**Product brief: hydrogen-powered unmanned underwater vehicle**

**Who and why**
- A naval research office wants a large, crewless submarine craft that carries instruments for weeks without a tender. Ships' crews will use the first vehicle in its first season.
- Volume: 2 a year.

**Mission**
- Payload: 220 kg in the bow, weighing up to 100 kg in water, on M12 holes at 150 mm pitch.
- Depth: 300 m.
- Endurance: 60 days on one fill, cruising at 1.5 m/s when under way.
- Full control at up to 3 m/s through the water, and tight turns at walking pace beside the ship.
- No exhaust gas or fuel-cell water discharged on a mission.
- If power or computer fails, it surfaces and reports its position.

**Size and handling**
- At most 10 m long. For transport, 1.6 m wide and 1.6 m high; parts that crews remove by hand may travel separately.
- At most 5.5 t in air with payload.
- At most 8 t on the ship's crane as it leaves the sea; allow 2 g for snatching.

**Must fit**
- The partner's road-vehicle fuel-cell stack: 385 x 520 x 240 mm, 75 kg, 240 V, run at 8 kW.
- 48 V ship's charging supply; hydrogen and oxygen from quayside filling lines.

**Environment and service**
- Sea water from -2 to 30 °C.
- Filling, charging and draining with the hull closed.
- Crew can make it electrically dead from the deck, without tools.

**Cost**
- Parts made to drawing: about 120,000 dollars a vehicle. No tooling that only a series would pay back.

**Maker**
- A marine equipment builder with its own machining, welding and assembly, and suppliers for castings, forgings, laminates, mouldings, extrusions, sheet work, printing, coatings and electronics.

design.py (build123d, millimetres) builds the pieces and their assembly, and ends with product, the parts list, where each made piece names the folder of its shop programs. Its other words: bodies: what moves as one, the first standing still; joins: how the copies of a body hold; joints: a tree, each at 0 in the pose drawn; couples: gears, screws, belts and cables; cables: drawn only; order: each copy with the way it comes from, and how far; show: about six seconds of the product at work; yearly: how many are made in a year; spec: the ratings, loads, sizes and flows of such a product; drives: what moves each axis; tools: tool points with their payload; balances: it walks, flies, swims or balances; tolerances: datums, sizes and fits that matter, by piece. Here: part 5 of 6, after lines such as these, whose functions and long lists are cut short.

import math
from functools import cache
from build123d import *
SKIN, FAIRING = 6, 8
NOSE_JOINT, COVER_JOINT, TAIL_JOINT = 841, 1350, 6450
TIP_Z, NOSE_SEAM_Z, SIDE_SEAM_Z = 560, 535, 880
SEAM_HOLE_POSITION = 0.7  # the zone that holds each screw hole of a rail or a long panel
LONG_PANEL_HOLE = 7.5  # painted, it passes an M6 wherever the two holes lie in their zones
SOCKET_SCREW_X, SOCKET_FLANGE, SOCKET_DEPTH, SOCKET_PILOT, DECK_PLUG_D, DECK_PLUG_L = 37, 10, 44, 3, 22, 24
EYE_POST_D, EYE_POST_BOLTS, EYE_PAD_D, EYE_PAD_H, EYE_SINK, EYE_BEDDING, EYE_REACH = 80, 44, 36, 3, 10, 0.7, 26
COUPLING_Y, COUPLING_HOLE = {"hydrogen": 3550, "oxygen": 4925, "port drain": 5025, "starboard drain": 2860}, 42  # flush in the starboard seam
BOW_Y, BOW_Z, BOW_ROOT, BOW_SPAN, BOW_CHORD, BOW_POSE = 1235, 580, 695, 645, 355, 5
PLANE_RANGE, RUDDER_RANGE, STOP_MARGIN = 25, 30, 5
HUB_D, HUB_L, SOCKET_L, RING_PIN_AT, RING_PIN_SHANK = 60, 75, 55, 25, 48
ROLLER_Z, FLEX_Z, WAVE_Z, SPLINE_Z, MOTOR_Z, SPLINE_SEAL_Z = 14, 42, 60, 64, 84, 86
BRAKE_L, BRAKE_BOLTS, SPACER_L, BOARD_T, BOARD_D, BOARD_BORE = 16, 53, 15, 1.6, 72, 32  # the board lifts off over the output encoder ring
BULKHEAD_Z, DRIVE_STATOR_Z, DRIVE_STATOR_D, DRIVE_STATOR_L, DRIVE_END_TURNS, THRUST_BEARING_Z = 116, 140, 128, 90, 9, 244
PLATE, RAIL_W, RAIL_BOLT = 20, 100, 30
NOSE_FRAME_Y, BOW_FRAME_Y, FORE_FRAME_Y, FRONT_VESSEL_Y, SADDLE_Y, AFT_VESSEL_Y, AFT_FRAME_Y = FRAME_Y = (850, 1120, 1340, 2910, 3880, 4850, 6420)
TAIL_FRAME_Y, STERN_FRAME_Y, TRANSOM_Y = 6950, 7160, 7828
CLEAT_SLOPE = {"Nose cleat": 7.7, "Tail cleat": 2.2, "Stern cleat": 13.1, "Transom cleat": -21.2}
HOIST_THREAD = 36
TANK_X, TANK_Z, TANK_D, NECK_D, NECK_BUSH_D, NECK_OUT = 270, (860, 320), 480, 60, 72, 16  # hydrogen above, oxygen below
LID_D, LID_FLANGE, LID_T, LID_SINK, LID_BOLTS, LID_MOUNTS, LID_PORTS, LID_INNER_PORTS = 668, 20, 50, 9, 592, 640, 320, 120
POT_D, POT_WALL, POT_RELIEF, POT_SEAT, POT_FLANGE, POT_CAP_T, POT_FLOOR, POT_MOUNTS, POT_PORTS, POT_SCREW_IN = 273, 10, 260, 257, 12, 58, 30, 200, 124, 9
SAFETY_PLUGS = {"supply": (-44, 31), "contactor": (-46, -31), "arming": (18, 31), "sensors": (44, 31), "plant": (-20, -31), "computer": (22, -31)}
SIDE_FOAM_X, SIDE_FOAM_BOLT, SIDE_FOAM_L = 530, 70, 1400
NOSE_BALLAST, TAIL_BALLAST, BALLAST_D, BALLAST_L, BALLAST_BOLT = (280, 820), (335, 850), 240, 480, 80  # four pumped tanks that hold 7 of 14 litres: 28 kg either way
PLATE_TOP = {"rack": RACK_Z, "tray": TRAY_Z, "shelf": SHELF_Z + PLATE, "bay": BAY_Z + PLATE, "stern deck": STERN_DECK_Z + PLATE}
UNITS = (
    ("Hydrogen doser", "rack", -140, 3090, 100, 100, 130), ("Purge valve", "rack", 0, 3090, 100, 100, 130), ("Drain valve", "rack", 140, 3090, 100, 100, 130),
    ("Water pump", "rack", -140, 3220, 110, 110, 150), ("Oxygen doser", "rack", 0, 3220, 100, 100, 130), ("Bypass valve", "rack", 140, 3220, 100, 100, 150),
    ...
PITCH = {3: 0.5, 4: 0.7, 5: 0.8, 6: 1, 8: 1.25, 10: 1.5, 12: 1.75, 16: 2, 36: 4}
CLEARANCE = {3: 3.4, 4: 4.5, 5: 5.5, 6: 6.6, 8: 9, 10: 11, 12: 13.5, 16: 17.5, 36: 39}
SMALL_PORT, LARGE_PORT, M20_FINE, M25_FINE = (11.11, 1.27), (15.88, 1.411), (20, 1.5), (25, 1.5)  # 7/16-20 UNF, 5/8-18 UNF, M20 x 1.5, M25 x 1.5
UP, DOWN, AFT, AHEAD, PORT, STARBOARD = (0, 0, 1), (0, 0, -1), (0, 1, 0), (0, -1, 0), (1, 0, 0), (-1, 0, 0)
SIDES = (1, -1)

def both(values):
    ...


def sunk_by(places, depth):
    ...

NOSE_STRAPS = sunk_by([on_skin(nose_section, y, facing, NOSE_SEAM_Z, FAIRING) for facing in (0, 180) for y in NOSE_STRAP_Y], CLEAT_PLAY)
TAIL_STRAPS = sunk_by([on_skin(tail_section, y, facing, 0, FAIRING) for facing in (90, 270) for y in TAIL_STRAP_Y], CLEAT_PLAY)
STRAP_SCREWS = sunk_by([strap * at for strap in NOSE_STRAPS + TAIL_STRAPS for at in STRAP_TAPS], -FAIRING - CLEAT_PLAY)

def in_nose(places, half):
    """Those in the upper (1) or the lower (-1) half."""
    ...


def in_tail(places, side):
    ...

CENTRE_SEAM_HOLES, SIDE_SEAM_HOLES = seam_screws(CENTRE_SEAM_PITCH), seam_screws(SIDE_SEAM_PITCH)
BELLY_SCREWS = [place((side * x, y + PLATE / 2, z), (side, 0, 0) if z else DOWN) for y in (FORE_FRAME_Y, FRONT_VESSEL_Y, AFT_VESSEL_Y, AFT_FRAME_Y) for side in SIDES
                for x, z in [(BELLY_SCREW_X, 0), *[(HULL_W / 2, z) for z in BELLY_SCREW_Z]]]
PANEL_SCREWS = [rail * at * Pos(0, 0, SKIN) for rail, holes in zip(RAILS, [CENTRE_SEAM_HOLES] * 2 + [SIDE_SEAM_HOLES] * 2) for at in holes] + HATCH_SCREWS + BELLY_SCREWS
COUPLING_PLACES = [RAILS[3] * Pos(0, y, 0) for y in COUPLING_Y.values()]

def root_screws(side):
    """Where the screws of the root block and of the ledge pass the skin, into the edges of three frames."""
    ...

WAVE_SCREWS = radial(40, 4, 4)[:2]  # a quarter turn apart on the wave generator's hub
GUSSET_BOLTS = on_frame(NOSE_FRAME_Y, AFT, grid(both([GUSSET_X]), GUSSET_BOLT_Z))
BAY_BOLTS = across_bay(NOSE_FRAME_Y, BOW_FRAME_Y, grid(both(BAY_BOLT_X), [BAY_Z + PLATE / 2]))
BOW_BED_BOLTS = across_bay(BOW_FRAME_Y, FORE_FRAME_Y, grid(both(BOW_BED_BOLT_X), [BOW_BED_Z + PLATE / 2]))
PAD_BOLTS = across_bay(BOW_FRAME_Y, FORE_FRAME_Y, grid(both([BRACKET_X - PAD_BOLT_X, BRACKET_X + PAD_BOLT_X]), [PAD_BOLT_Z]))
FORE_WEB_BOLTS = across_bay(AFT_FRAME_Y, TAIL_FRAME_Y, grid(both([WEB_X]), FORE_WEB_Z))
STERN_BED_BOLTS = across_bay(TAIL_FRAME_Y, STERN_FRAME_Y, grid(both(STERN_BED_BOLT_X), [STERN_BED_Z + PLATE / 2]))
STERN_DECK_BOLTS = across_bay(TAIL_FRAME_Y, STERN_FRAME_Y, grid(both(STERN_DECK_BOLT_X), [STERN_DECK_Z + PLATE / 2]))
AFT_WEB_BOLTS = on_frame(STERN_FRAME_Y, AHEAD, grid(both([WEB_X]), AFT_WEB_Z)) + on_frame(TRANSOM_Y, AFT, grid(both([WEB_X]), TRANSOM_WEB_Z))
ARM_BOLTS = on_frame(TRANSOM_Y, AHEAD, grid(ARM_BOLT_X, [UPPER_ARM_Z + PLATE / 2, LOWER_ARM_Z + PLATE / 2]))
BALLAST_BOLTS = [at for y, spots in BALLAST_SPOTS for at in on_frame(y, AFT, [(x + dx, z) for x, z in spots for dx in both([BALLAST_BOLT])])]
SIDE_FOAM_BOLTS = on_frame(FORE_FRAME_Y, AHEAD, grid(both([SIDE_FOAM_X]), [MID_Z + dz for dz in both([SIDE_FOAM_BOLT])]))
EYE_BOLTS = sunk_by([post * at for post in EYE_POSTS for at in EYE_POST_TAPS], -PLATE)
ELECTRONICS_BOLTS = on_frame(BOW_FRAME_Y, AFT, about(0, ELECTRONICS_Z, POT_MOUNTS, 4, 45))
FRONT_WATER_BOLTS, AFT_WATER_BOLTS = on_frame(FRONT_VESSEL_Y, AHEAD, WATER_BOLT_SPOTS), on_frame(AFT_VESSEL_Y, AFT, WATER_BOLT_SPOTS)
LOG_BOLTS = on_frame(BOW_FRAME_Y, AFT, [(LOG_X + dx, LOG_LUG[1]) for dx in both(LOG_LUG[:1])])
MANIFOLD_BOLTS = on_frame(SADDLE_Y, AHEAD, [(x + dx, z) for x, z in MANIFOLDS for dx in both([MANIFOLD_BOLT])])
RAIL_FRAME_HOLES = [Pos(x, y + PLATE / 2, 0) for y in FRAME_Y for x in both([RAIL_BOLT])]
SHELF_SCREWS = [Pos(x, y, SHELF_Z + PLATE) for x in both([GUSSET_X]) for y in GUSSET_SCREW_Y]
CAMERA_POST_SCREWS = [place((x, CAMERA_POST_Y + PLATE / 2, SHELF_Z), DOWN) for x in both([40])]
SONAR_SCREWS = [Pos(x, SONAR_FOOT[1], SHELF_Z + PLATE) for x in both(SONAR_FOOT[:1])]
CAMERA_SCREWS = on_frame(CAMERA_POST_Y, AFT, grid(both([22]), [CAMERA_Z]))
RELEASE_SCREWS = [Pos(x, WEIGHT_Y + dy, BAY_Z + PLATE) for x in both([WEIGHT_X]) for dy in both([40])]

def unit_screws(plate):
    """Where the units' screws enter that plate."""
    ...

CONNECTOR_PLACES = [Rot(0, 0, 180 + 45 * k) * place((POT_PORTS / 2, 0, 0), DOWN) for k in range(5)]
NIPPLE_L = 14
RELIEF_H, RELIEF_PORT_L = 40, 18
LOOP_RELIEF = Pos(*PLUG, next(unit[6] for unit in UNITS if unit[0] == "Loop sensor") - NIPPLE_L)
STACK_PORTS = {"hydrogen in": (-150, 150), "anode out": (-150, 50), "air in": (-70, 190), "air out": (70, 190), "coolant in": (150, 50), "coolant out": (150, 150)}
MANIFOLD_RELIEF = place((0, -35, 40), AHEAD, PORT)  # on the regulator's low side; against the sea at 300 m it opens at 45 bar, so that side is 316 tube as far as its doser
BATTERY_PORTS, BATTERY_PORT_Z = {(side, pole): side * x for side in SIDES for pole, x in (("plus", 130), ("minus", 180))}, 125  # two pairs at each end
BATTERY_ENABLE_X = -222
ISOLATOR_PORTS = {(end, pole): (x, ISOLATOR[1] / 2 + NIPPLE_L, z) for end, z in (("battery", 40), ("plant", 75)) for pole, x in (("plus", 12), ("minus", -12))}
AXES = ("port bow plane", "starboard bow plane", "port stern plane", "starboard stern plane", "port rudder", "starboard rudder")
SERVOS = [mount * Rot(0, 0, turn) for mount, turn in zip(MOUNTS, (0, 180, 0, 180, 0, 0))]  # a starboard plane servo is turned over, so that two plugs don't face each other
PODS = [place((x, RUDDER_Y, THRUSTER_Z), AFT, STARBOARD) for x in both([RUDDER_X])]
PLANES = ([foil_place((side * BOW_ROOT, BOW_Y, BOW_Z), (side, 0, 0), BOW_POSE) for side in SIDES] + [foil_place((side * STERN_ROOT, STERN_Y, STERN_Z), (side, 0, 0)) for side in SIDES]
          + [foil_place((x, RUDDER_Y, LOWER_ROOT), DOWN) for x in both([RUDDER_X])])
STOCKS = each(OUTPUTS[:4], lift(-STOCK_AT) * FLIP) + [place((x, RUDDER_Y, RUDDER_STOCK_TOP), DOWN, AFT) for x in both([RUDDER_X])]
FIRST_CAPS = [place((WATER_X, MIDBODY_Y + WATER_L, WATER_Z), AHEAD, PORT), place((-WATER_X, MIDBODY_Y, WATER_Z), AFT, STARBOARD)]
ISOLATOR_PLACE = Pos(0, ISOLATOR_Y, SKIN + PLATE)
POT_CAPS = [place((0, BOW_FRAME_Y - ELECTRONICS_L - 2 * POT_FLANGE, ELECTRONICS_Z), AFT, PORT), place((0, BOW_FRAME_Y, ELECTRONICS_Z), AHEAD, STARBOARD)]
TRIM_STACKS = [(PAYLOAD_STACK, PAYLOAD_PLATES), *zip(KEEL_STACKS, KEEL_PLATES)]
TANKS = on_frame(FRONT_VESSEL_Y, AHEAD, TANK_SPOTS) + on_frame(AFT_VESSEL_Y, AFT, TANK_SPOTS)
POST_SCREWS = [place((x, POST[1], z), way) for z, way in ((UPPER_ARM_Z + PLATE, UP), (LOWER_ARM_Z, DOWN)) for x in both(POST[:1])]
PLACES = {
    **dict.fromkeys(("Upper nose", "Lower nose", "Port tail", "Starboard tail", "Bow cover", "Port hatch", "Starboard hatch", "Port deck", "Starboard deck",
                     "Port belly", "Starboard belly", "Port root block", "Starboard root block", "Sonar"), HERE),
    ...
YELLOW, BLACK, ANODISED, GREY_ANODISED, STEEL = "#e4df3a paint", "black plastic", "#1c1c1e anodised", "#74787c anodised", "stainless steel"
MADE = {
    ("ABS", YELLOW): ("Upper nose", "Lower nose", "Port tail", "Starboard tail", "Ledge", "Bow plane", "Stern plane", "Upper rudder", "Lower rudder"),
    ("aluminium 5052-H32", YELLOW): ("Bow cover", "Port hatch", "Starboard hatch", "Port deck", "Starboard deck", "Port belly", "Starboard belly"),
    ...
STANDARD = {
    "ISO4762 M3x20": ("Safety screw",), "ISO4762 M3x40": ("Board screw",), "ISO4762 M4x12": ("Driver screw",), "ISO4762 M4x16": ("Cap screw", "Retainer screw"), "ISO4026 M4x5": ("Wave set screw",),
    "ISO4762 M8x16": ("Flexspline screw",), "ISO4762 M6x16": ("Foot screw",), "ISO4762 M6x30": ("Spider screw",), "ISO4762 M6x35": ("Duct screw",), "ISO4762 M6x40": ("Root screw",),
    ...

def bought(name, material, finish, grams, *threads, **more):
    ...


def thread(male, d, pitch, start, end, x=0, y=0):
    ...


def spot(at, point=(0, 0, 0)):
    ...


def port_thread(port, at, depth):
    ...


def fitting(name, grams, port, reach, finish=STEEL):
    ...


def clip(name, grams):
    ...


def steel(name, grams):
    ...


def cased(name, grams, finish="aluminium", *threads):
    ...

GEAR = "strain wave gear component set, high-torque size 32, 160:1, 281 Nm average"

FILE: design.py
SERVO_MOTOR, THRUSTER_MOTOR = "frameless brushless motor 69 x 40 with Hall sensors, 48 V, 2 Nm at 2.7 A", "frameless brushless motor 128 x 90, 48 V 3 kW, 28 Nm at 1000 rpm"
BRAKE = "spring-applied brake 48 V 7 W, 2 Nm"
NECK_THREADS = thread(True, NECK_D, 2, -PLATE + 2, -PLATE - NECK_OUT), thread(False, 30, 1.5, -PLATE - NECK_OUT, -10)
BOUGHT = {
    "Flexspline": steel(GEAR, 130), "Circular spline": steel(GEAR, 560),
    "Wave generator": bought(GEAR, "steel", "steel", 330, *[{"male": False, "d": 4, "pitch": PITCH[4], "from": spot(at), "to": spot(at, (0, 0, -5))} for at in WAVE_SCREWS]),
    "Spline screw": bought("self-sealing socket cap screw M5 x 40, with an O-ring under its head", "stainless steel 316", STEEL, 7, thread(True, 5, PITCH[5], -18, -40)),
    "Roller inner ring": steel("crossed roller bearing 40 x 65 x 10", 50), "Roller outer ring": steel("crossed roller bearing 40 x 65 x 10", 100),
    **{f"{end} rotor bearing {which}": steel("ball bearing 6806, 30 x 42 x 7", grams) for end in ("Front", "Rear") for which, grams in (("inner", 9), ("outer", 17))},
    "Thrust bearing inner": steel("paired angular contact bearings 7206, face to face with light preload, 30 x 62 x 32", 130), "Thrust bearing outer": steel("paired angular contact bearings 7206, face to face with light preload, 30 x 62 x 32", 270),
    "Servo stator": bought(SERVO_MOTOR, "steel", "copper", 520), "Servo rotor": steel(SERVO_MOTOR, 155),
    "Thruster stator": bought(THRUSTER_MOTOR, "steel", "copper", 4300), "Thruster rotor": steel(THRUSTER_MOTOR, 1950),
    "Brake magnet": steel(BRAKE, 230), "Brake disc": steel(BRAKE, 30),
    "Output encoder ring": bought("neodymium magnet ring N42, magnetised across its diameter, 25 x 31 x 12", "steel", "nickel", 24),
    "Shaft encoder ring": bought("magnet ring for a commutation encoder 25 x 36 x 6", "ferrite", BLACK, 15),
    "Encoder head": bought("commutation encoder head 5 V", "PA6", BLACK, 25),
    "Thruster driver": cased("brushless motor driver 48 V 100 A with CAN, potted", 210, ANODISED),
    "Output seal": bought("rotary shaft seal 40 x 55 x 7", "rubber NBR", "black rubber", 10), "Tail seal": bought("rotary shaft seal 25 x 35 x 7", "rubber NBR", "black rubber", 4),
    "Shaft seal": bought("mechanical shaft seal 30 x 45 x 18 in a rubber cup", "rubber FKM", "black rubber", 45),
    "Output circlip": clip("circlip DIN 471 40", 6), "Bush circlip": clip("circlip DIN 471 50", 10), "Thrust shaft circlip": clip("circlip DIN 471 30", 3), "Roller circlip": clip("circlip DIN 472 65", 18),
    "Plate circlip": clip("circlip DIN 472 76", 22), "Bulkhead circlip": clip("spiral retaining ring for a 130 bore", 52),
    **dict.fromkeys(("Stock key", "Output key"), bought("parallel key DIN 6885 A 12 x 8 x 40", "stainless steel 316", STEEL, 28)),
    "Propeller key": bought("parallel key DIN 6885 A 8 x 7 x 45", "stainless steel 316", STEEL, 19),
    "Propeller washer": bought("large washer ISO 7093 M16, 17 x 50 x 3", "stainless steel 316", STEEL, 41),
    "Board spacer": bought("spacer 3.2 x 6 x 15", "brass", "brass", 2.6), "Safety spacer": bought("spacer 3.2 x 6 x 10", "brass", "brass", 1.7),
    "Ring pin": bought("shoulder screw 12 x 48, M10, with a pull ring", "stainless steel 316", STEEL, 105, thread(True, 10, PITCH[10], -RING_PIN_SHANK, -HUB_D)),
    "Servo connector": fitting("bulkhead connector with loose leads, 4 pins 10 A, 7/16-20", 30, SMALL_PORT, 14),
    "Servo plug": bought("right-angle push-on plug for an oil-filled cable, 4 pins 10 A", "rubber CR", "black rubber", 12),
    "Servo oil plug": fitting("oil filling plug 7/16-20", 22, SMALL_PORT, 12),
    "Oil elbow": fitting("adjustable elbow 7/16-20 for an 8 mm oil hose", 28, SMALL_PORT, 12, "blackened steel"),
    "Rotor spring": clip("wave spring washer for a 42 bore, 3 high when free, 120 N at 1.5", 1.3),
    "Thruster connector": fitting("connector for an oil-filled cable, with an oil way, 2 pins 100 A and 4 signal pins, M20 x 1.5", 160, M20_FINE, 15, "black rubber"),
    "Thruster oil plug": fitting("oil filling plug M20 x 1.5", 75, M20_FINE, 15),
    "Lid penetrator": fitting("bulkhead penetrator for a cable or a tube, M25 x 1.5", 340, M25_FINE, LID_T),
    "Bulkhead connector": fitting("wet-mate bulkhead connector, 16 pins 10 A, M25 x 1.5", 280, M25_FINE, POT_FLOOR, "black rubber"),
    "Power connector": fitting("wet-mate bulkhead connector, 1 pin 250 A, M25 x 1.5", 280, M25_FINE, POT_FLOOR, "black rubber"),
    "Vent plug": fitting("vacuum and relief plug 5/8-18", 65, LARGE_PORT, 16), "Water inlet": fitting("tube union with check valve 5/8-18", 90, LARGE_PORT, 16),
    "Water union": fitting("tube union 5/8-18", 80, LARGE_PORT, 16), "Water coupling": fitting("flush self-sealing coupling for water, M20 x 1.5", 120, M20_FINE, PLATE),
    "Hydrogen coupling": fitting("flush hydrogen filling receptacle 700 bar with check valve and cap, M20 x 1.5", 120, M20_FINE, PLATE),
    "Oxygen coupling": fitting("flush oxygen filling receptacle 300 bar with check valve and cap, M20 x 1.5", 120, M20_FINE, PLATE),
    "Air vent": fitting("tube union with float valve 5/8-18, passes air both ways and no water", 85, LARGE_PORT, 16), "Water plug": fitting("blanking plug 5/8-18", 55, LARGE_PORT, 16),
    "Gas relief": fitting("relief valve 15 bar, 6 mm seat, piped outlet, cleaned for hydrogen or oxygen, 5/8-18", 150, LARGE_PORT, 16),
    "Gas vent": fitting("vent outlet with non-return cap for 10 mm tube, 5/8-18", 90, LARGE_PORT, PLATE), "Loop relief": fitting("relief valve 0.5 bar, 7/16-20", 45, SMALL_PORT, 12),
    "Mount shim": bought("laminated shim washer 10.5 x 26 x 4, peeled to fit", "stainless steel 316", STEEL, 7),
    "Deck socket": bought("flanged wet-mate socket, 4 contacts 24 V 5 A, with detent", "stainless steel 316", BLACK, 480, *[thread(False, 6, PITCH[6], 0, -SOCKET_FLANGE, x=x) for x in both([SOCKET_SCREW_X])]),
    "Arming plug": bought("two-pole push-in arming plug and stop switch 24 V 5 A, with pull tab", "polyurethane", BLACK, 25),
    "Main plug": bought("two-pole push-in shorting plug as main switch 24 V 5 A, with pull tab", "polyurethane", BLACK, 25),
    "Emergency plug": bought("two-pole push-in shorting plug as emergency battery switch 24 V 5 A, with pull tab", "polyurethane", BLACK, 25),

    "Pad eye": fitting("pad eye M16 on a round plate, eye 22 x 21", 150, (16, PITCH[16]), FAIRING + EYE_REACH), "Cooler union": fitting("compression union for 20 mm tube, M20 x 1.5", 170, M20_FINE, PLATE),
    "Hoist plug": bought("blanking screw M36 with a flat head", "stainless steel 316", YELLOW, 700, thread(True, HOIST_THREAD, PITCH[HOIST_THREAD], -PLATE, -PLATE - 25)),
    "Mooring cleat": bought("two-bolt horn cleat 250", "aluminium", "aluminium", 450),
    "Hydrogen tank": bought("carbon composite hydrogen tank 700 bar, 150 L, filled to 600 bar", "carbon fibre", BLACK, 140000, *NECK_THREADS),  # 92 L of wall, and 5 kg of gas
    "Oxygen tank": bought("metal-lined composite oxygen tank 300 bar, 190 L, full", "carbon fibre", "#2f6b4a paint", 180000, *NECK_THREADS),  # 52 L of liner and wrap, and 78 kg of gas
    "Neck nut": bought("lock nut KM12, M60 x 2", "stainless steel 316", STEEL, 170, thread(False, NECK_D, 2, 0, 11)),
    "Tank valve": fitting("in-tank solenoid valve 24 V 12 W, normally closed, with piped relief, M30 x 1.5", 1200, (30, 1.5), 22),
    "Manifold": bought("gas regulator block, 8 bar, with shut-off valve 24 V 8 W, gauge and fill check valve", "stainless steel 316", STEEL, 2900, port_thread(LARGE_PORT, MANIFOLD_RELIEF, RELIEF_PORT_L)),
    "Stack": cased("automotive PEM fuel-cell stack, run at 8 kW, 240 V, with cell-voltage monitor and coolant inlet and outlet thermistors", 75000),
    "Stack isolator": bought("rubber isolator 30 x 18 with sleeve", "rubber EPDM", "black rubber", 18),
    "Water pump": cased("twin-head product water pump 24 V 20 W, equal flows", 1400), "Hydrogen pump": cased("hydrogen recirculation pump 24 V 60 W", 3000), "Coolant pump": cased("coolant pump 24 V 50 W", 2600),
    "Hydrogen doser": cased("proportional hydrogen valve 24 V 6 W with pressure sensor, normally closed, tight to 100 bar", 1200, STEEL),
    "Purge valve": cased("anode purge and drain valve 24 V 6 W, 0.4 mm orifice, normally closed", 1200, STEEL), "Drain valve": cased("block of four drain valves 24 V 6 W, normally closed", 1400, STEEL),
    "Oxygen doser": cased("proportional oxygen valve 24 V 6 W with pressure sensor, normally closed, tight to 100 bar", 1200, STEEL), "Bypass valve": cased("three-way coolant valve 24 V 6 W", 1400, STEEL),
    "Combustor": cased("catalytic combustor with thermocouple and fan 24 V 5 W", 1600, STEEL), "Separator": bought("water separator 0.5 L with level switch", "PP", "white plastic", 600),
    "Air blower": cased("cathode air blower 24 V 120 W", 3200), "Accumulator": cased("coolant accumulator 1.5 L", 1900, STEEL), "Air cooler": cased("plate air cooler", 2400),
    "Humidity wheel": cased("humidity exchange wheel with gear motor 24 V 4 W", 4200), "Gas sensor": bought("hydrogen, oxygen, pressure, humidity and leak sensor 24 V 1 W", "PA6", BLACK, 200),
    "Loop sensor": cased("in-line oxygen, pressure, flow and temperature sensor 24 V 3 W", 900, "aluminium", port_thread(SMALL_PORT, LOOP_RELIEF, RELIEF_PORT_L)),
    "Plant isolator": cased("two-pole contactor 48 V 250 A with precharge, coil 24 V 4 W, in a pressure-proof case", 3600, ANODISED),
    "Stack converter": cased("liquid-cooled isolated DC/DC converter 240 V to 48 V, 8 kW, fused, with insulation monitor", 14000), "Plant controller": cased("fuel-cell controller with 24 V 400 W supply and pump drivers", 2300, ANODISED),
    "Contactor": bought("sealed contactor 250 A with main fuse, coil 24 V 2 W", "PA6", BLACK, 430), "Bus converter": cased("DC/DC converter 48 V to 24 V, 300 W, fused", 550),
    "Computer": cased("navigation computer 24 V 15 W with CAN and Ethernet", 800, ANODISED), "Inertial unit": cased("fibre-optic inertial unit 24 V 12 W", 900, "#d07020 paint"),
    "Acoustic modem": cased("acoustic modem 24 V 20 W", 3500, BLACK), "Depth gauge": cased("depth gauge 24 V 0.5 W", 450, STEEL),
    "Junction box": cased("oil-filled junction box 48 V 250 A with branch fuses", 4200, ANODISED), "Compensator": cased("spring-loaded oil compensator 2.5 L, 0.3 bar over the sea, five ports", 5200, BLACK),
    "Emergency battery": cased("emergency battery 24 V 10 Ah with release timer, protection, and a two-pole relay on an enable loop", 4000, "#d07020 paint"),
    "Dive switch": cased("pressure switch 24 V 5 A, closed below 3 m of water", 700, ANODISED),
    "Ballast tank": cased("pressure tank 16.7 L for 45 bar outside, holding 7 L of sea water", 21000, ANODISED, *[thread(False, 10, PITCH[10], 0, 30, x=x) for x in both([BALLAST_BOLT])]),
    "Ballast pump": cased("reversible sea-water pump 48 V 300 W, 3 L/min at 35 bar, with strainer, two shut-off valves, pressure sensors and CAN, in a pressure-proof case", 6500, ANODISED),
    "Battery": cased("pressure-tolerant lithium battery 48 V 15 kWh with protection, thermistors, fuse, and a two-pole contactor with precharge on an enable loop", 130000, "#3a4654 paint"),
    "Sonar": bought("forward sonar 24 V 15 W", "polyurethane", BLACK, 3600),
    "Camera": cased("camera with three lamps 24 V 30 W", 2100, BLACK, *[thread(False, 8, PITCH[8], 0, 14, y=y) for y in both([22])]),
    "Doppler log": cased("Doppler velocity log and altimeter 24 V 8 W", 6500, BLACK),
    "Fin antenna": bought("potted rod antenna with satellite modem, radio, position receiver and beacon 24 V 5 W, CAN", "polyurethane", YELLOW, 160),
    "Antenna": bought("short-range radio and position antenna with satellite beacon and standby input 24 V 5 W", "polyurethane", YELLOW, 600, *[thread(False, 8, PITCH[8], 0, 16, y=y) for y in both([35])]),
    "Charging port": bought("wet-mate charging and data socket 48 V 100 A with blocking diode and blanking cap", "stainless steel 316", STEEL, 650, *[thread(False, 8, PITCH[8], 0, 16, y=y) for y in both([35])]),
    "Release": bought("permanent-magnet release 24 V 20 W, holds 3 kN", "steel", STEEL, 4600, *[thread(False, 8, PITCH[8], 0, -14, y=y) for y in both([40])]),
    "Anode": bought("zinc disc anode 100", "zinc", "zinc", 1050),
    "Foam block": bought("syntactic foam block 400 kg/m3", "syntactic foam", "#e88a2a plastic", 33600),
    "Fore side foam": bought(f"syntactic foam 400 kg/m3, sawn {SIDE_FOAM_L} long, with inserts", "syntactic foam", "#e88a2a plastic", 18 * SIDE_FOAM_L,
                             *[thread(False, 10, PITCH[10], 0, 30, y=y) for y in both([SIDE_FOAM_BOLT])]),
}
A4 = {"material": "stainless steel 316", "finish": STEEL}
PIECES = {**{name: {"folder": name.lower().replace(" ", "_"), "material": material, "finish": finish} for (material, finish), names in MADE.items() for name in names},
          **{name: {"bought": standard, **(A4 if standard.startswith(("ISO", "ROD")) else {})} for standard, names in STANDARD.items() for name in names}, **BOUGHT}
PIECES["Skin screw"]["finish"] = PIECES["Fairing screw"]["finish"] = PIECES["Spar pin"]["finish"] = PIECES["Plane pin"]["finish"] = YELLOW
PIECES["Flexspline screw"] = {"bought": "ISO4762 M8x16", "finish": "blackened steel"}  # class 12.9, in oil


# ================================================================ Tolerances
# Each rail and each long panel is drilled from end to end in one set-up on the portal mill, at 20 C, and probed there. A panel's screws are all started, then tightened from its middle outward.
def positioned(places, d, depth):
    """The position tolerance of the holes at these places, which are d across at that depth."""
    return [{"at": [round(v, 2) + 0 for v in at.position], "d": d, "position": SEAM_HOLE_POSITION} for at in sunk_by(places, depth)]


def long_panel_screws(side, half):
    """Those of a deck (half = 1) or a belly (-1) panel: along its seams, then up its frames."""
    places = [at for at in PANEL_SCREWS if at not in BELLY_SCREWS] + sorted(BELLY_SCREWS + root_screws(side), key=lambda at: at.position.Z)
    return [at for at in places if side * at.position.X > 0 and half * (at.position.Z - SIDE_SEAM_Z) > 0 and (half < 0 or at.position.Y > COVER_JOINT)]


TOLERANCES = {name: {"features": positioned(holes, 6, PLATE / 2) + positioned(RAIL_FRAME_HOLES, CLEARANCE[8], PLATE / 2)}
              for name, holes in (("Deck rail", CENTRE_SEAM_HOLES), ("Keel rail", CENTRE_SEAM_HOLES), ("Side rail", SIDE_SEAM_HOLES), ("Service rail", SIDE_SEAM_HOLES))}
TOLERANCES |= {f"{hand} {name}": {"features": positioned(long_panel_screws(side, half), LONG_PANEL_HOLE, SKIN - 1)}
               for hand, side in zip(("Port", "Starboard"), SIDES) for name, half in (("deck", 1), ("belly", -1))}


# ================================================================ Bodies and joins
def share(name, k=0, of=1):
    """The copies of a piece that belong to unit k of so many like units."""
    count = len(PLACES[name]) // of
    return [f"{name}-{k * count + n + 1}" for n in range(count)]


def one(name, k=0):
    return f"{name}-{k + 1}"


def shares(k, of, *names):
    return [copy for name in names for copy in share(name, k, of)]


def standing_at(name, places):
    """The copies of a piece that stand at these places, or within a screw's length on their axes."""
    return [one(name, n) for n, at in enumerate(PLACES[name]) if any((at.position - other.position).length < 11 for other in places)]


def heading(at, way=UP):
    return [round(v, 4) + 0 for v in (at * Pos(way)).position - at.position]


FOILS, FITTINGS = shares(0, 1, "Bow plane", "Stern plane", "Lower rudder", "Upper rudder"), shares(0, 1, "Root fitting", "Rudder fitting", "Rudder head")
FOIL_PINS = [share(name, k, 4) for name in ("Plane pin", "Spar pin") for k in range(4)]
STOCK_COPIES, SHAFT_COPIES, CAP_COPIES = shares(0, 1, "Bow stock", "Stern stock", "Rudder stock"), shares(0, 1, "Plane shaft", "Output shaft"), shares(0, 1, "Blind cap", "Servo cap")
PROPELLERS = ("port propeller", "starboard propeller")
PROPELLER_COPIES = ("Port propeller-1", "Starboard propeller-1")
BODIES = {"hull": []}
for k, axis in enumerate(AXES):
    BODIES[axis] = [FOILS[k], FITTINGS[k], *FOIL_PINS[k], STOCK_COPIES[k], SHAFT_COPIES[k], *shares(
        k, 6, "Output key", "Roller inner ring", "Output circlip", "Flexspline", "Flexspline screw", "Tail bearing inner", "Output encoder ring", "Stock key", "Ring pin")]
    BODIES[axis + " rotor"] = shares(k, 6, "Rotor shaft", "Wave generator", "Wave set screw", "Front rotor bearing inner", "Rear rotor bearing inner", "Servo rotor", "Brake disc")
    if k < 4:
        BODIES[axis] += shares(k, 4, "Muff", "Muff screw", "Stop arm") + (share("Line guard", k - 2, 2) if k > 1 else [])
for k, propeller_name in enumerate(PROPELLERS):
    BODIES[AXES[4 + k]] += [*FOIL_PINS[6 + k], *shares(
        k, 2, "Upper rudder", "Fin antenna", "Rudder head", "Head pin", "Stop quadrant", "Thruster nose", "Thruster barrel", "Thruster bulkhead", "Thruster cone", "Spider", "Duct", "Pod set screw", "Pod screw", "Pod O-ring",
        "Thruster connector", "Thruster oil plug", "Thruster driver", "Driver screw", "Encoder head", "Bulkhead circlip", "Shaft bearing outer", "Thrust bearing outer", "Bearing retainer",
        "Retainer screw", "Thruster stator", "Shaft seal", "Spider screw", "Duct screw")]
    BODIES[propeller_name] = [PROPELLER_COPIES[k], *shares(k, 2, "Propeller shaft", "Shaft encoder ring", "Shaft bearing inner", "Thrust bearing inner", "Thrust shaft circlip", "Thruster rotor",
                                                           "Propeller key", "Propeller sleeve", "Drive pin", "Propeller washer", "Propeller nut")]


def joined(how, *pairs_of_pieces):
    """Each copy of the first piece with the copy of the same number of the second."""
    return [[one(a, k), one(b, k), how] for a, b in pairs_of_pieces for k in range(len(PLACES[a]))]


def paired(how, firsts, seconds):
    """Each of the seconds with its like share of the firsts."""
    return [[copy, seconds[n * len(seconds) // len(firsts)], how] for n, copy in enumerate(firsts)]


def water_chain(k):
    """A water tank's pieces from its first cap to its last."""
    (first, last), tubes = share("Water cap", k, 2), share("Water tube", k, 2)
    return [first, *[copy for cell in zip(tubes, [*share("Water bulkhead", k, 2), last]) for copy in cell]]


JOINS = [
    *joined("press", ("Front rotor bearing inner", "Rotor shaft"), ("Rear rotor bearing inner", "Rotor shaft"), ("Bearing plate", "Motor housing"), ("Stock bush", "Bush pedestal"),
            ("Thruster bulkhead", "Thruster barrel"), ("Shaft bearing inner", "Propeller shaft"), ("Thrust bearing inner", "Propeller shaft")),
    *paired("press", share("Roller inner ring"), SHAFT_COPIES), *paired("press", share("Tail bearing outer"), CAP_COPIES),
    *paired("press", share("Rudder bush"), ["Lower arm-1"]), *paired("press", share("Neck bush"), ["Fore frame-1", "Aft frame-1"]),
    *paired("press", share("Tail bearing inner"), SHAFT_COPIES),  # a push fit, so that the cap draws off with its bearing
    # Seals, rubber plugs and m6 pins are drawn at their nominal sizes, without the oversize that holds them
    *joined("press", ("Output seal", "Gear housing"), ("Tail seal", "Servo cap"), ("Shaft seal", "Thruster cone"), ("Head pin", "Rudder head"), ("Servo plug", "Servo connector")),
    *paired("press", shares(0, 1, "Plane pin", "Spar pin"), FITTINGS), *paired("press", share("Drive pin"), share("Propeller sleeve")),
    *paired("press", ["Arming plug-1", "Main plug-1", "Emergency plug-1"], share("Deck socket")),
    # These O-rings are stretched over their spigots into the grooves
    *paired("press", share("Lid O-ring"), ["Front lid-1", "Aft lid-1"]), *paired("press", share("Tube O-ring"), ["Tank cap-1", "Connector cap-1"]),
    *joined("glue", ("Servo stator", "Motor housing"), ("Servo rotor", "Rotor shaft"), ("Thruster stator", "Thruster barrel"), ("Thruster rotor", "Propeller shaft"), ("Shaft encoder ring", "Propeller shaft")),
    *joined("glue", ("Front rotor bearing outer", "Motor housing"), ("Fin antenna", "Upper rudder")),
    *joined("glue", ("Brake disc", "Rotor shaft")),  # only its hub is bonded
    *paired("glue", share("Output encoder ring"), SHAFT_COPIES), *paired("glue", FOILS, FITTINGS), *paired("glue", PROPELLER_COPIES, share("Propeller sleeve")),
    # TIG, all round in the bevels
    *paired("weld", share("Vessel ring"), ["Vessel tube-1"]), *[[a, b, "weld"] for k in range(2) for a, b in zip(water_chain(k), water_chain(k)[1:])], *joined("weld", ("Downpipe", "Water bulkhead")),
    *joined("magnet", ("Drop weight", "Release")),
    *joined("weld", ("Stop arm", "Muff"), ("Bracket web", "Deck bracket")),
    *joined("weld", ("Stop quadrant", "Rudder fitting")),  # in a jig that clocks it to the ring pin's hole, with a plug in the hub's bore
    *[[one("Line guard", k), one("Root fitting", 2 + k), "weld"] for k in range(2)],
    *[["Sea cooler-1", union, "crimp"] for union in share("Cooler union")],  # each union's nut swages a ferrule onto the tube
]


# ================================================================ Order of assembly
def fit(copies_, travel=60, way=UP):
    """Steps that bring copies in against a way given in their own frames; those that come the same way go in together."""
    ways = {}
    for copy in [copies_] if isinstance(copies_, str) else copies_:
        name, number = copy.rsplit("-", 1)
        ways.setdefault(tuple(heading(PLACES[name][int(number) - 1], way)), []).append(copy)
    return [{"put": together, "from": list(way_), "travel": travel} for way_, together in ways.items()]


def bring(copies_, way, travel):
    return [{"put": [copies_] if isinstance(copies_, str) else copies_, "from": list(way), "travel": travel}]


def start(copy):
    return [{"put": [copy]}]


def group(name, steps_, way=None, travel=0):
    """What is built aside, and the step that brings it in."""
    return [{"group": name, "steps": steps_}, {"put": ["@" + name], **({"from": list(way), "travel": travel} if way else {})}]


def servo_steps(k):
    def mine(*names):
        return shares(k, 6, *names)
    axis, up, down = AXES[k], heading(SERVOS[k]), heading(SERVOS[k], DOWN)
    rotor = (start(*mine("Rotor shaft")) + fit(mine("Servo rotor"), 70) + fit(mine("Front rotor bearing inner", "Front rotor bearing outer"), 45, DOWN)
             + fit(mine("Rear rotor bearing inner", "Rear rotor bearing outer"), 25))  # both bearings are pressed on by their inner rings, and slide into their seats
    plate = start(*mine("Bearing plate")) + fit(mine("Rotor spring"), 15, DOWN)
    motor = (start(*mine("Motor housing")) + fit(mine("Servo stator"), 120) + group(axis + " rotor", rotor, up, 155)
             + group(axis + " bearing plate", plate, up, 75) + fit(mine("Plate circlip"), 65) + fit(mine("Brake disc"), 65) + fit(mine("Brake magnet"), 65)
             + fit(mine("Board spacer")) + fit(mine("Servo board")) + fit(mine("Board screw"), 70) + fit(mine("Wave generator"), 25, DOWN) + fit(mine("Wave set screw"), 15))
    cap = (start(CAP_COPIES[k]) + fit(mine("Tail bearing inner", "Tail bearing outer"), 15, DOWN) + fit(mine("Cap O-ring"), 15, DOWN) + (fit(one("Tail seal", k - 4), 15) if k > 3 else [])
           + fit(mine("Oil elbow")) + fit(mine("Servo connector")))  # its leads go through the port, get their plug and reach the board before the cap closes
    return (start(*mine("Gear housing")) + fit(mine("Roller inner ring", "Roller outer ring"), 85) + fit(mine("Roller circlip"), 75) + fit(SHAFT_COPIES[k], 180) + fit(mine("Output circlip"), 100, DOWN)
            + fit(mine("Output seal"), 90, DOWN) + fit(mine("Flexspline"), 220) + fit(mine("Flexspline screw"), 230) + fit(mine("Circular spline"), 200) + fit(mine("Spline O-ring"), 180)
            + group(axis + " motor", motor, up, 200) + fit(mine("Spline screw"), 210) + fit(mine("Output encoder ring"), 85) + group(axis + " cap", cap, up, 65) + fit(mine("Cap screw"))
            + fit(mine("Servo oil plug")) + fit(mine("Servo plug"), 45) + fit(mine("Output key")))


def stock_group(k, travel):
    return group(AXES[k] + " stock", start(STOCK_COPIES[k]) + fit(one("Stock key", k), 20), heading(STOCKS[k]), travel)


def plane_drive(k):
    out = heading(SERVOS[k], DOWN)
    steps_ = (servo_steps(k) + bring(one("Servo pedestal", k), out, 90) + fit(share("Plane mount screw", k, 4), 100) + group(AXES[k] + " muff", start(one("Muff", k)) + fit(one("Stop arm", k), 55), out, 50)
              + stock_group(k, 50) + fit(share("Muff screw", k, 4), 20))
    for n in (2 * k, 2 * k + 1):
        steps_ += group(f"{AXES[k]} bush {n % 2 + 1}", start(one("Bush pedestal", n)) + fit(one("Stock bush", n), 45) + fit(one("Bush circlip", n), 15, DOWN), out, 320)
    return group(AXES[k] + " drive", steps_, UP, 100) + fit(share("Pedestal screw", k, 4))


def thruster(k):
    def mine(*names):
        return shares(k, 2, *names)
    side = PROPELLERS[k].split()[0]
    shaft = start(*mine("Propeller shaft")) + fit(mine("Thrust bearing inner", "Thrust bearing outer"), 170) + fit(mine("Thrust shaft circlip"), 140)
    cone = (start(*mine("Thruster cone")) + fit(mine("Shaft seal"), 25) + group(side + " shaft", shaft, AHEAD, 190) + fit(mine("Bearing retainer"), 145, DOWN) + fit(mine("Retainer screw"), 150)
            + fit(mine("Thruster rotor"), 125, DOWN) + fit(mine("Shaft bearing inner", "Shaft bearing outer"), 35, DOWN) + fit(mine("Pod O-ring")[1], 145, DOWN))
    nose = (start(*mine("Thruster nose")) + fit(mine("Thruster driver")) + fit(mine("Driver screw")[:2]) + fit(mine("Pod O-ring")[0], 20) + fit(mine("Thruster connector", "Thruster oil plug"), 25))
    hub = start(*mine("Propeller sleeve")) + fit(mine("Drive pin"), 65) + fit(PROPELLER_COPIES[k], 60)
    steps_ = (start(*mine("Thruster barrel")) + fit(mine("Thruster stator"), 130) + group(side + " cone", cone, AFT, 165) + fit(mine("Pod screw")[4:], 25) + fit(mine("Thruster bulkhead"), 100, DOWN)
              + fit(mine("Bulkhead circlip"), 85, DOWN) + fit(mine("Shaft encoder ring"), 85, DOWN) + fit(mine("Encoder head"), 85, DOWN) + fit(mine("Driver screw")[2:], 95)
              + group(side + " pod nose", nose, AHEAD, 40) + fit(mine("Pod screw")[:4], 25) + fit(mine("Spider"), 120) + fit(mine("Spider screw"), 130) + fit(mine("Propeller key"), 20)
              + group(side + " hub", hub, AFT, 100) + fit(mine("Propeller washer"), 40) + fit(mine("Propeller nut"), 40) + fit(mine("Duct"), 120) + fit(mine("Duct screw"), 45)
              + stock_group(4 + k, 60) + fit(mine("Pod set screw")[1], 55))
    return group(side + " thruster", steps_, DOWN, 300) + fit(mine("Pod set screw")[0], 55)


def units_on(plate):
    here = [Pos(x, y, PLATE_TOP[on]) for _, on, x, y, *_ in UNITS if on == plate]
    names = dict.fromkeys(name for name, on, *_ in UNITS if on == plate)
    return fit([copy for name in names for copy in standing_at(name, here)], 300) + fit(standing_at("Foot screw", unit_screws(plate)), 300)


def bolts(places, y=None, name="Frame bolt"):
    """The bolts at these places, or those of them that pass the frame at y."""
    return fit(standing_at(name, [at for at in places if y is None or abs(at.position.Y - y - PLATE / 2) < PLATE]), 45)


def fittings(y):
    """A frame's anode, cleats, ballast tanks, hoist block and neck bushes."""
    def near(name):
        return [one(name, n) for n, at in enumerate(PLACES[name]) if abs(at.position.Y - y - PLATE / 2) < 4 * PLATE]
    return (fit([copy for name in ("Anode", "Ballast tank", "Hoist block", *CLEAT_SLOPE) for copy in near(name)], 40) + fit(near("Anode screw") + near("Cleat screw"), 40) + bolts(BALLAST_BOLTS, y)
            + fit(near("Hoist bolt"), 90) + fit(near("Neck bush"), 30))


def sealed(name, rings, k):
    """A lid or cap with its two O-rings."""
    return start(name) + fit(share(rings, k, 2)[0], 40) + fit(share(rings, k, 2)[1], 30)


def water_tank(k):
    first, tubes, last = water_chain(k)[0], share("Water tube", k, 2), water_chain(k)[-1]
    steps_ = start(first) + fit(tubes[0], 25)
    for n, (bulkhead, pipe, tube) in enumerate(zip(share("Water bulkhead", k, 2), share("Downpipe", k, 2), tubes[1:])):
        steps_ += group(f"water tank {k + 1} bulkhead {n + 1}", start(bulkhead) + fit(pipe, 20), heading(FIRST_CAPS[k]), 25) + fit(tube, 120)
    steps_ += fit(last, 25, DOWN) + fit(shares(k, 2, "Water inlet", "Water union", "Air vent", "Water plug"), 25)
    return group(f"water tank {k + 1}", steps_, AHEAD, 1000)


def gas_tanks(end):
    """The four ahead of the power vessel (0) or behind it (1), each with its valve on. A neck nut comes in between the frames, from below or down past the foam, and over the valve."""
    steps_ = []
    for k in range(4 * end, 4 * end + 4):
        tank, nut = one(("Hydrogen tank", "Oxygen tank")[k % 2], k // 2), PLACES["Neck nut"][k]
        steps_ += group(f"gas tank {k + 1}", start(tank) + fit(one("Tank valve", k), 30), heading(TANKS[k]), 130)
        side = math.copysign(1, nut.position.X)
        way_out = [[400 * side, 0, -300]] if k % 2 else [[0, 0, 40], [240 * side, 0, 0], [0, 0, 300]]
        steps_ += [{"put": [one("Neck nut", k)], "path": [[105 * v for v in heading(nut)], *way_out]}]
    return steps_


def foil_group(k):
    welded = fit(one("Line guard", k - 2), 300) if k in (2, 3) else fit(one("Stop quadrant", k - 4), 20, DOWN) if k in (4, 5) else []
    return start(FITTINGS[k]) + welded + fit(FOILS[k], 230) + fit(FOIL_PINS[k], 55) + (fit(one("Fin antenna", k - 6), 210) if k > 5 else [])


def strapped(half, straps, screws):
    """The half of a fairing that goes on first, with the straps for its seam."""
    return start(half) + fit(standing_at("Seam strap", straps), 20, DOWN) + fit(screws, 30)


def trim_stack(k):
    first = sum(count for _, count in TRIM_STACKS[:k])
    return [step for plate in share("Trim plate")[first:first + TRIM_STACKS[k][1]] for step in fit(plate, 20)] + fit(share("Trim washer", k, len(TRIM_STACKS)), 20)


RACK_STEPS = (start("Rack-1") + bring(share("Rack skid"), DOWN, 20) + fit(share("Skid screw")) + units_on("rack") + fit("Loop relief-1")
              + fit(share("Stack isolator"), 250) + fit("Stack-1", 250) + fit(share("Stack screw"), 280))
PLANT = (sealed("Front lid-1", "Lid O-ring", 0) + fit(share("Lid penetrator")[:-1], 70) + bring("Rack angle-1", AFT, 20) + fit(share("Rack angle screw")[:2]) + group("rack", RACK_STEPS, AFT, 80)
         + fit(share("Rack angle screw")[2:]))
FRONT_VESSEL_FRAME = start("Vessel frame-1") + fittings(FRONT_VESSEL_Y) + fit(share("Cooler union"), 45) + bring("Sea cooler-1", AFT, 30)
MIDBODY = (start("Saddle frame-1") + fit(share("Manifold"), 45) + bolts(MANIFOLD_BOLTS, name="Lug screw") + fit(share("Gas relief"), 25)
           + group("power vessel", start("Vessel tube-1") + fit(share("Vessel ring"), 20, DOWN), AHEAD, 1000) + water_tank(0) + water_tank(1)
           + group("front vessel frame", FRONT_VESSEL_FRAME, AHEAD, 900) + fit(share("Mount shim", 0, 2), 20) + group("aft vessel frame", start("Vessel frame-2") + fittings(AFT_VESSEL_Y), AFT, 60)
           + bolts(FRONT_WATER_BOLTS, name="Tank bolt") + bolts(AFT_WATER_BOLTS) + fit(share("Mount shim", 1, 2), 20)
           + group("aft lid", sealed("Aft lid-1", "Lid O-ring", 1) + fit(["Vent plug-1", share("Lid penetrator")[-1]], 70), AFT, 50) + fit(shares(1, 2, "Lid screw", "Lid bolt"))
           + bring(share("Foam block"), UP, 250) + fit(share("Foam rod"), 2000) + fit(share("Foam nut"), 30) + gas_tanks(1))
TRAY_STEPS = start("Electronics tray-1") + units_on("tray") + fit(share("Safety spacer")) + fit("Safety board-1") + fit(share("Safety screw"))
ELECTRONICS = (sealed("Connector cap-1", "Tube O-ring", 1) + fit(shares(0, 1, "Power connector", "Bulkhead connector"), 45) + bring("Tray angle-1", AHEAD, 45) + fit(share("Tray angle screw")[:2]) + group("tray", TRAY_STEPS, AHEAD, 50)
               + fit(share("Tray angle screw")[2:], 25) + bring("Electronics tube-1", AHEAD, 610)
               + group("front cap", sealed("Tank cap-1", "Tube O-ring", 0) + fit("Vent plug-2", 25), AHEAD, 50) + fit(share("Tube screw"), 25))
SHELF = (start("Payload shelf-1") + group("camera", start("Camera post-1") + fit("Camera-1", 45) + bolts(CAMERA_SCREWS, name="Device screw"), UP, 20) + bolts(CAMERA_POST_SCREWS)
         + bring("Sonar-1", UP, 30) + bolts(SONAR_SCREWS, name="Lug screw") + units_on("shelf")
         + trim_stack(0) + fit(share("Payload bolt"), 190) + fit(share("Payload nut"), 30))
NOSE_FRAME = (start("Nose frame-1") + bring(share("Gusset"), AHEAD, 20) + bolts(GUSSET_BOLTS) + group("shelf", SHELF, AHEAD, 700) + bolts(SHELF_SCREWS) + fittings(NOSE_FRAME_Y)
              + fit(shares(0, 1, "Crown post", "Shoulder post"), 20) + bolts(EYE_BOLTS))
BAY = start("Bay plate-1") + fit(share("Release"), 45, DOWN) + bolts(RELEASE_SCREWS, name="Device screw") + units_on("bay")
BOW = (start("Bow frame-1") + fittings(BOW_FRAME_Y) + group("bay", BAY, AHEAD, 20) + bolts(BAY_BOLTS, BOW_FRAME_Y) + group("electronics", ELECTRONICS, AHEAD, 60) + bolts(ELECTRONICS_BOLTS, name="Tank bolt")
       + bring("Doppler log-1", AFT, 20) + bolts(LOG_BOLTS, name="Lug screw") + group("bow planes", start("Bow bed-1") + plane_drive(0) + plane_drive(1), AFT, 20) + bolts(BOW_BED_BOLTS, BOW_FRAME_Y)
       + bring(share("Lifting pad"), AFT, 20) + bolts(PAD_BOLTS, BOW_FRAME_Y, "Heavy bolt") + group("fore frame", start("Fore frame-1") + fittings(FORE_FRAME_Y), AFT, 20)
       + bolts(BOW_BED_BOLTS, FORE_FRAME_Y) + bolts(PAD_BOLTS, FORE_FRAME_Y, "Heavy bolt") + group("nose frame", NOSE_FRAME, AHEAD, 400) + bolts(BAY_BOLTS, NOSE_FRAME_Y)
       + fit(share("Fore side foam"), 20) + bolts(SIDE_FOAM_BOLTS))
STEERING = (start("Upper arm-1") + [step for k in (4, 5) for step in group(AXES[k] + " servo", servo_steps(k), UP, 90)] + fit(share("Rudder mount screw")) + thruster(0) + thruster(1)
            + bring(share("Arm post"), DOWN, 20) + bolts(POST_SCREWS[:2]) + group("lower arm", start("Lower arm-1") + fit(share("Rudder bush"), 30) + fit(share("Stop screw"), 40), DOWN, 180) + bolts(POST_SCREWS[2:]))
TAIL_FRAME = (start("Tail frame-1") + fittings(TAIL_FRAME_Y) + bring(share("Fore web"), AHEAD, 300) + bolts(FORE_WEB_BOLTS, TAIL_FRAME_Y))
STERN = (start("Transom-1") + fittings(TRANSOM_Y) + group("steering", STEERING, AFT, 20) + bolts(ARM_BOLTS) + bring(share("Aft web"), AHEAD, 20) + bolts(AFT_WEB_BOLTS, TRANSOM_Y)
         + group("stern frame", start("Stern frame-1") + fittings(STERN_FRAME_Y), AHEAD, 300) + bolts(AFT_WEB_BOLTS, STERN_FRAME_Y)
         + group("stern planes", start("Stern bed-1") + plane_drive(2) + plane_drive(3), AHEAD, 20) + group("stern deck", start("Stern deck-1") + units_on("stern deck"), AHEAD, 20)
         + bolts(STERN_BED_BOLTS + STERN_DECK_BOLTS, STERN_FRAME_Y) + group("tail frame", TAIL_FRAME, AHEAD, 20) + bolts(STERN_BED_BOLTS + STERN_DECK_BOLTS, TAIL_FRAME_Y)
         + group("aft frame", start("Aft frame-1") + fittings(AFT_FRAME_Y), AHEAD, 50) + bolts(FORE_WEB_BOLTS, AFT_FRAME_Y))
KEEL = (start("Keel rail-1") + fit(share("Battery tray"), 20) + fit(share("Tray screw")) + fit(share("Battery"), 20) + fit(share("Battery screw"))
        + trim_stack(1) + trim_stack(2) + fit(shares(0, 1, "Short keel bolt", "Keel bolt"), 110)
        + fit(["Plant isolator-1", "Gas vent-2"], 30) + fit(share("Isolator screw"), 120))
SERVICE_RAIL = start("Service rail-1") + fit(shares(0, 1, "Hydrogen coupling", "Oxygen coupling", "Water coupling"), 40)
BOW_RAIL_SCREWS = [one("Rail screw", n) for n, at in enumerate(PLACES["Rail screw"]) if at.position.Y < FORE_FRAME_Y + PLATE]
DECK = (start("Deck rail-1") + fit(share("Deck plate"), 20, DOWN) + fit(share("Deck plate screw")[:4]) + fit(["Antenna-1", "Charging port-1"], 30) + fit(share("Deck plate screw")[4:])
        + fit("Gas vent-1", 30))
TAIL_STRAP_SCREWS, NOSE_STRAP_SCREWS = (standing_at("Fairing screw", places) for places in (in_tail(STRAP_SCREWS, 1), in_nose(STRAP_SCREWS, -1)))
LAST_SKIN_SCREWS = [copy for copy in shares(0, 1, "Skin screw", "Fairing screw") if copy not in TAIL_STRAP_SCREWS + NOSE_STRAP_SCREWS]
# The plant, the forward tanks and the bow go in last, between the rails, and come out the same way for service.
ORDER = (MIDBODY + group("stern", STERN, AFT, 60) + group("keel", KEEL, DOWN, 240) + group("deck", DECK, UP, 60) + fit("Side rail-1", 30) + group("service rail", SERVICE_RAIL, STARBOARD, 50)
         + fit([copy for copy in share("Rail screw") if copy not in BOW_RAIL_SCREWS], 40)
         + group("plant", PLANT, AHEAD, 1900) + fit(shares(0, 2, "Lid screw", "Lid bolt")) + gas_tanks(0) + group("bow", BOW, AHEAD, 1920) + fit(BOW_RAIL_SCREWS, 40)
         + [{"put": share("Deck socket"), "path": [[0, 0, -2 * SOCKET_PILOT], [700, 0, 0]]}] + fit(share("Socket screw"), 40)
         + bring("Port belly-1", PORT, 700) + group("port tail", strapped("Port tail-1", TAIL_STRAPS, TAIL_STRAP_SCREWS), PORT, 700) + bring(["Starboard belly-1", "Starboard tail-1"], STARBOARD, 700)
         + bring(["Port deck-1", "Starboard deck-1", "Bow cover-1", "Port hatch-1", "Starboard hatch-1"], UP, 310)
         + group("lower nose", strapped("Lower nose-1", NOSE_STRAPS, NOSE_STRAP_SCREWS), AHEAD, 900) + bring("Upper nose-1", AHEAD, 900)
         + fit(LAST_SKIN_SCREWS, 30) + fit(shares(0, 1, "Pad eye", "Hoist plug", "Mooring cleat"), 55) + fit(share("Mooring screw"), 80)
         + bring(["Port root block-1", "Ledge-1"], PORT, 90) + bring(["Starboard root block-1", "Ledge-2"], STARBOARD, 90) + fit(share("Root screw"), 110)
         + [step for k in range(2) for step in group(f"bracket {k + 1}", start(one("Deck bracket", k)) + fit(one("Bracket web", k), 110), UP, 20)]
         + fit(share("Bracket screw"), 150) + fit(share("Bracket pin"), 120) + fit(share("Bracket nut"), 30) + fit(["Arming plug-1", "Main plug-1", "Emergency plug-1"], 55) + fit(share("Drop weight"), 210, DOWN)
         + [step for k in range(6) for step in group(AXES[k] + " blade", foil_group(k), heading(PLANES[k]), 70)]
         + [step for pin in share("Ring pin") for step in fit(pin, 70)]
         + [step for k in range(2) for step in group(AXES[4 + k] + " fin", foil_group(6 + k), UP, 45)] + fit(share("Head pin"), 40))

# ================================================================ Axes
# The controller turns both rudders together; should they run toward each other, their stops keep the ducts apart.
RANGES = [[-PLANE_RANGE - BOW_POSE, PLANE_RANGE - BOW_POSE]] * 2 + [[-PLANE_RANGE, PLANE_RANGE]] * 2 + [[-RUDDER_RANGE, RUDDER_RANGE]] * 2
JOINTS, COUPLES, DRIVES = [], [], []
for k, axis in enumerate(AXES):
    line = {"type": "hinge", "on": "hull", "at": spot(SERVOS[k], (0, 0, ROLLER_Z + 5)), "axis": list(PORT if k < 4 else UP)}
    JOINTS += [{"name": axis, "moves": axis, "range": RANGES[k], **line}, {"name": axis + " rotor", "moves": axis + " rotor", **line}]
    COUPLES += [{"follows": axis + " rotor", "drive": axis, "ratio": -160, "between": [one("Wave generator", k), one("Flexspline", k)], "unit": True}]
    DRIVES += [{"joint": axis, "by": shares(k, 6, "Servo stator", "Servo rotor"), "rated": 220, "peak": 250, "speed": 20, "brake": True}]  # at 2.7 and 3 A; the gear passes 70%

for k, name in enumerate(PROPELLERS):
    JOINTS += [{"name": name, "type": "hinge", "on": AXES[4 + k], "moves": name, "at": spot(PODS[k], (0, 0, THRUST_BEARING_Z)), "axis": list(AFT)}]
    DRIVES += [{"joint": name, "by": shares(k, 2, "Thruster stator", "Thruster rotor"), "rated": 28, "peak": 45, "speed": 6000, "brake": False}]


def swim(bow, stern, rudder, turns, seconds):
    return {"move": {**dict(zip(AXES, (bow, bow, stern, stern, rudder, rudder))), PROPELLERS[0]: 360 * turns, PROPELLERS[1]: -360 * turns}, "seconds": seconds}


# ================================================================ Cables; hoses, tubes and the rope are listed with them, and a cable stands for all its cores unless it is named for one pole
POWER, DATA, OILED, HYDROGEN, OXYGEN, AIR, COOLANT, WATER, ROPE = ("#e07818 rubber", "black rubber", "#30343a rubber", "#c03028 rubber", "#3a9a58 rubber", "#b8bcc0 rubber", "#2a62b8 rubber",
                                                                    "white rubber", "#8a9cac rubber")
TUBE = STEEL  # in the flooded hull gas, coolant and water run in 316 tube, bent to fit: 8 x 2 for gas, 10 x 1 and 14 x 1.5 for the rest, which bear 300 m ten times over
HOSE_D = {AIR: 18, COOLANT: 14}  # bores of 14 and 10, for 220 and 9 litres a minute at full power
POLE_D, POLES = 14, ("plus", "minus")  # one core of 50 mm2


def mouth(at, point=(0, 0, 0), way=UP):
    """Where a cable leaves a piece, and which way."""
    return Vector(spot(at, point)), Vector(heading(at, way))


def nipple(name, port=(0, 0), k=0):
    return mouth(PLACES[name][k], (*port, next(unit[6] for unit in UNITS if unit[0] == name)))


def line(d, finish, *corners, bodies=("hull", "hull"), carried=1):
    """A cable through these corners, each rounded to four diameters where there is room; the second body carries so many of its last stations."""
    corners = [Vector(corner) for corner in corners]
    legs = [b - a for a, b in zip(corners, corners[1:])]
    half_turns = [0, *(math.tan(math.radians(a.get_angle(b)) / 2) for a, b in zip(legs, legs[1:])), 0]
    room = [leg.length / (before + after + 1e-9) for leg, before, after in zip(legs, half_turns, half_turns[1:])]
    stations = [(corners[0], legs[0])]
    for n, corner in enumerate(corners[1:-1]):
        a, b, r = legs[n].normalized(), legs[n + 1].normalized(), min(4 * d, room[n], room[n + 1])
        if (run := r * half_turns[n + 1]) > 0.1:
            stations += [(corner - a * run, a), (corner + (b - a).normalized() * (math.hypot(r, run) - r), a + b), (corner + b * run, b)]
    stations.append((corners[-1], legs[-1]))
    stations = [station for station, before in zip(stations, [None, *stations]) if not before or (station[0] - before[0]).length > 0.5]
    return {"d": d, "finish": finish, "through": [[bodies[n >= len(stations) - carried], [round(v, 3) for v in point], [round(v, 5) for v in way.normalized()]] for n, (point, way) in enumerate(stations)]}


def cable(d, finish, a, b, *via, out=(4, 4), **more):
    """From mouth a to mouth b; it leaves each straight for so many diameters."""
    return line(d, finish, a[0], a[0] + a[1] * out[0] * d, *via, b[0] + b[1] * out[1] * d, b[0], **more)


def arch(d, finish, a, b, level, *via, out=(4, 4)):
    """Up from both mouths to one level, and across."""
    def rise(end, straight):
        clear = end[0] + end[1] * straight * d
        return [end[0], *([] if end[1].Z > 0.9 else [clear]), *([(clear.X, clear.Y, level)] if end[1].Z > 0.9 or level - clear.Z > 7 * d else [])]
    return line(d, finish, *rise(a, out[0]), *[(*corner, level)[:3] for corner in via], *rise(b, out[1])[::-1])


def lid_port(name, inside=False):
    at = PLACES["Lid penetrator"][("coolant in", "oxygen", "plus", "minus", "hydrogen", "data", "port water", "coolant out", "port air", "starboard water", "starboard air").index(name)]
    return mouth(at, (0, 0, -LID_T - NIPPLE_L), DOWN) if inside else mouth(at, (0, 0, 34))


def cap_port(name, inside=False):
    at = POT_CAPS[1] * CONNECTOR_PLACES[("bus", "drives", "deck", "plant", "data").index(name)]
    return mouth(at, (0, 0, -POT_FLOOR - 6), DOWN) if inside else mouth(at, (0, 0, 34))


def stack_port(name):
    x, z = STACK_PORTS[name]
    return mouth(PLACES["Stack"][0], (x, -263, z), AHEAD)


def box_port(k, x, side):
    return nipple("Junction box", (x, 35 * side), k)


def wheel_port(x, side):
    return nipple("Humidity wheel", (x, 24 * side))


def battery_port(k, end, side, pole):
    """end: -1 ahead and 1 aft; side: 1 to port and -1 to starboard."""
    return mouth(PLACES["Battery"][k], (BATTERY_PORTS[side, pole], end * 434, BATTERY_PORT_Z), (0, end, 0))


def enable_port(k, end):
    return mouth(PLACES["Battery"][k], (BATTERY_ENABLE_X, end * 434, BATTERY_PORT_Z), (0, end, 0))


def isolator_port(end, pole):
    return mouth(ISOLATOR_PLACE, ISOLATOR_PORTS[end, pole], AFT)


def coupling(name):
    return mouth(COUPLING_PLACES[list(COUPLING_Y).index(name)], (0, 0, -PLATE - NIPPLE_L), DOWN)


def safety_port(name):
    return mouth(PLACES["Safety board"][0], (*SAFETY_PLUGS[name], BOARD_T))


def stub(name, z, k=0):
    return mouth(PLACES[name][k], (0, 0, z), UP if z > 0 else DOWN)
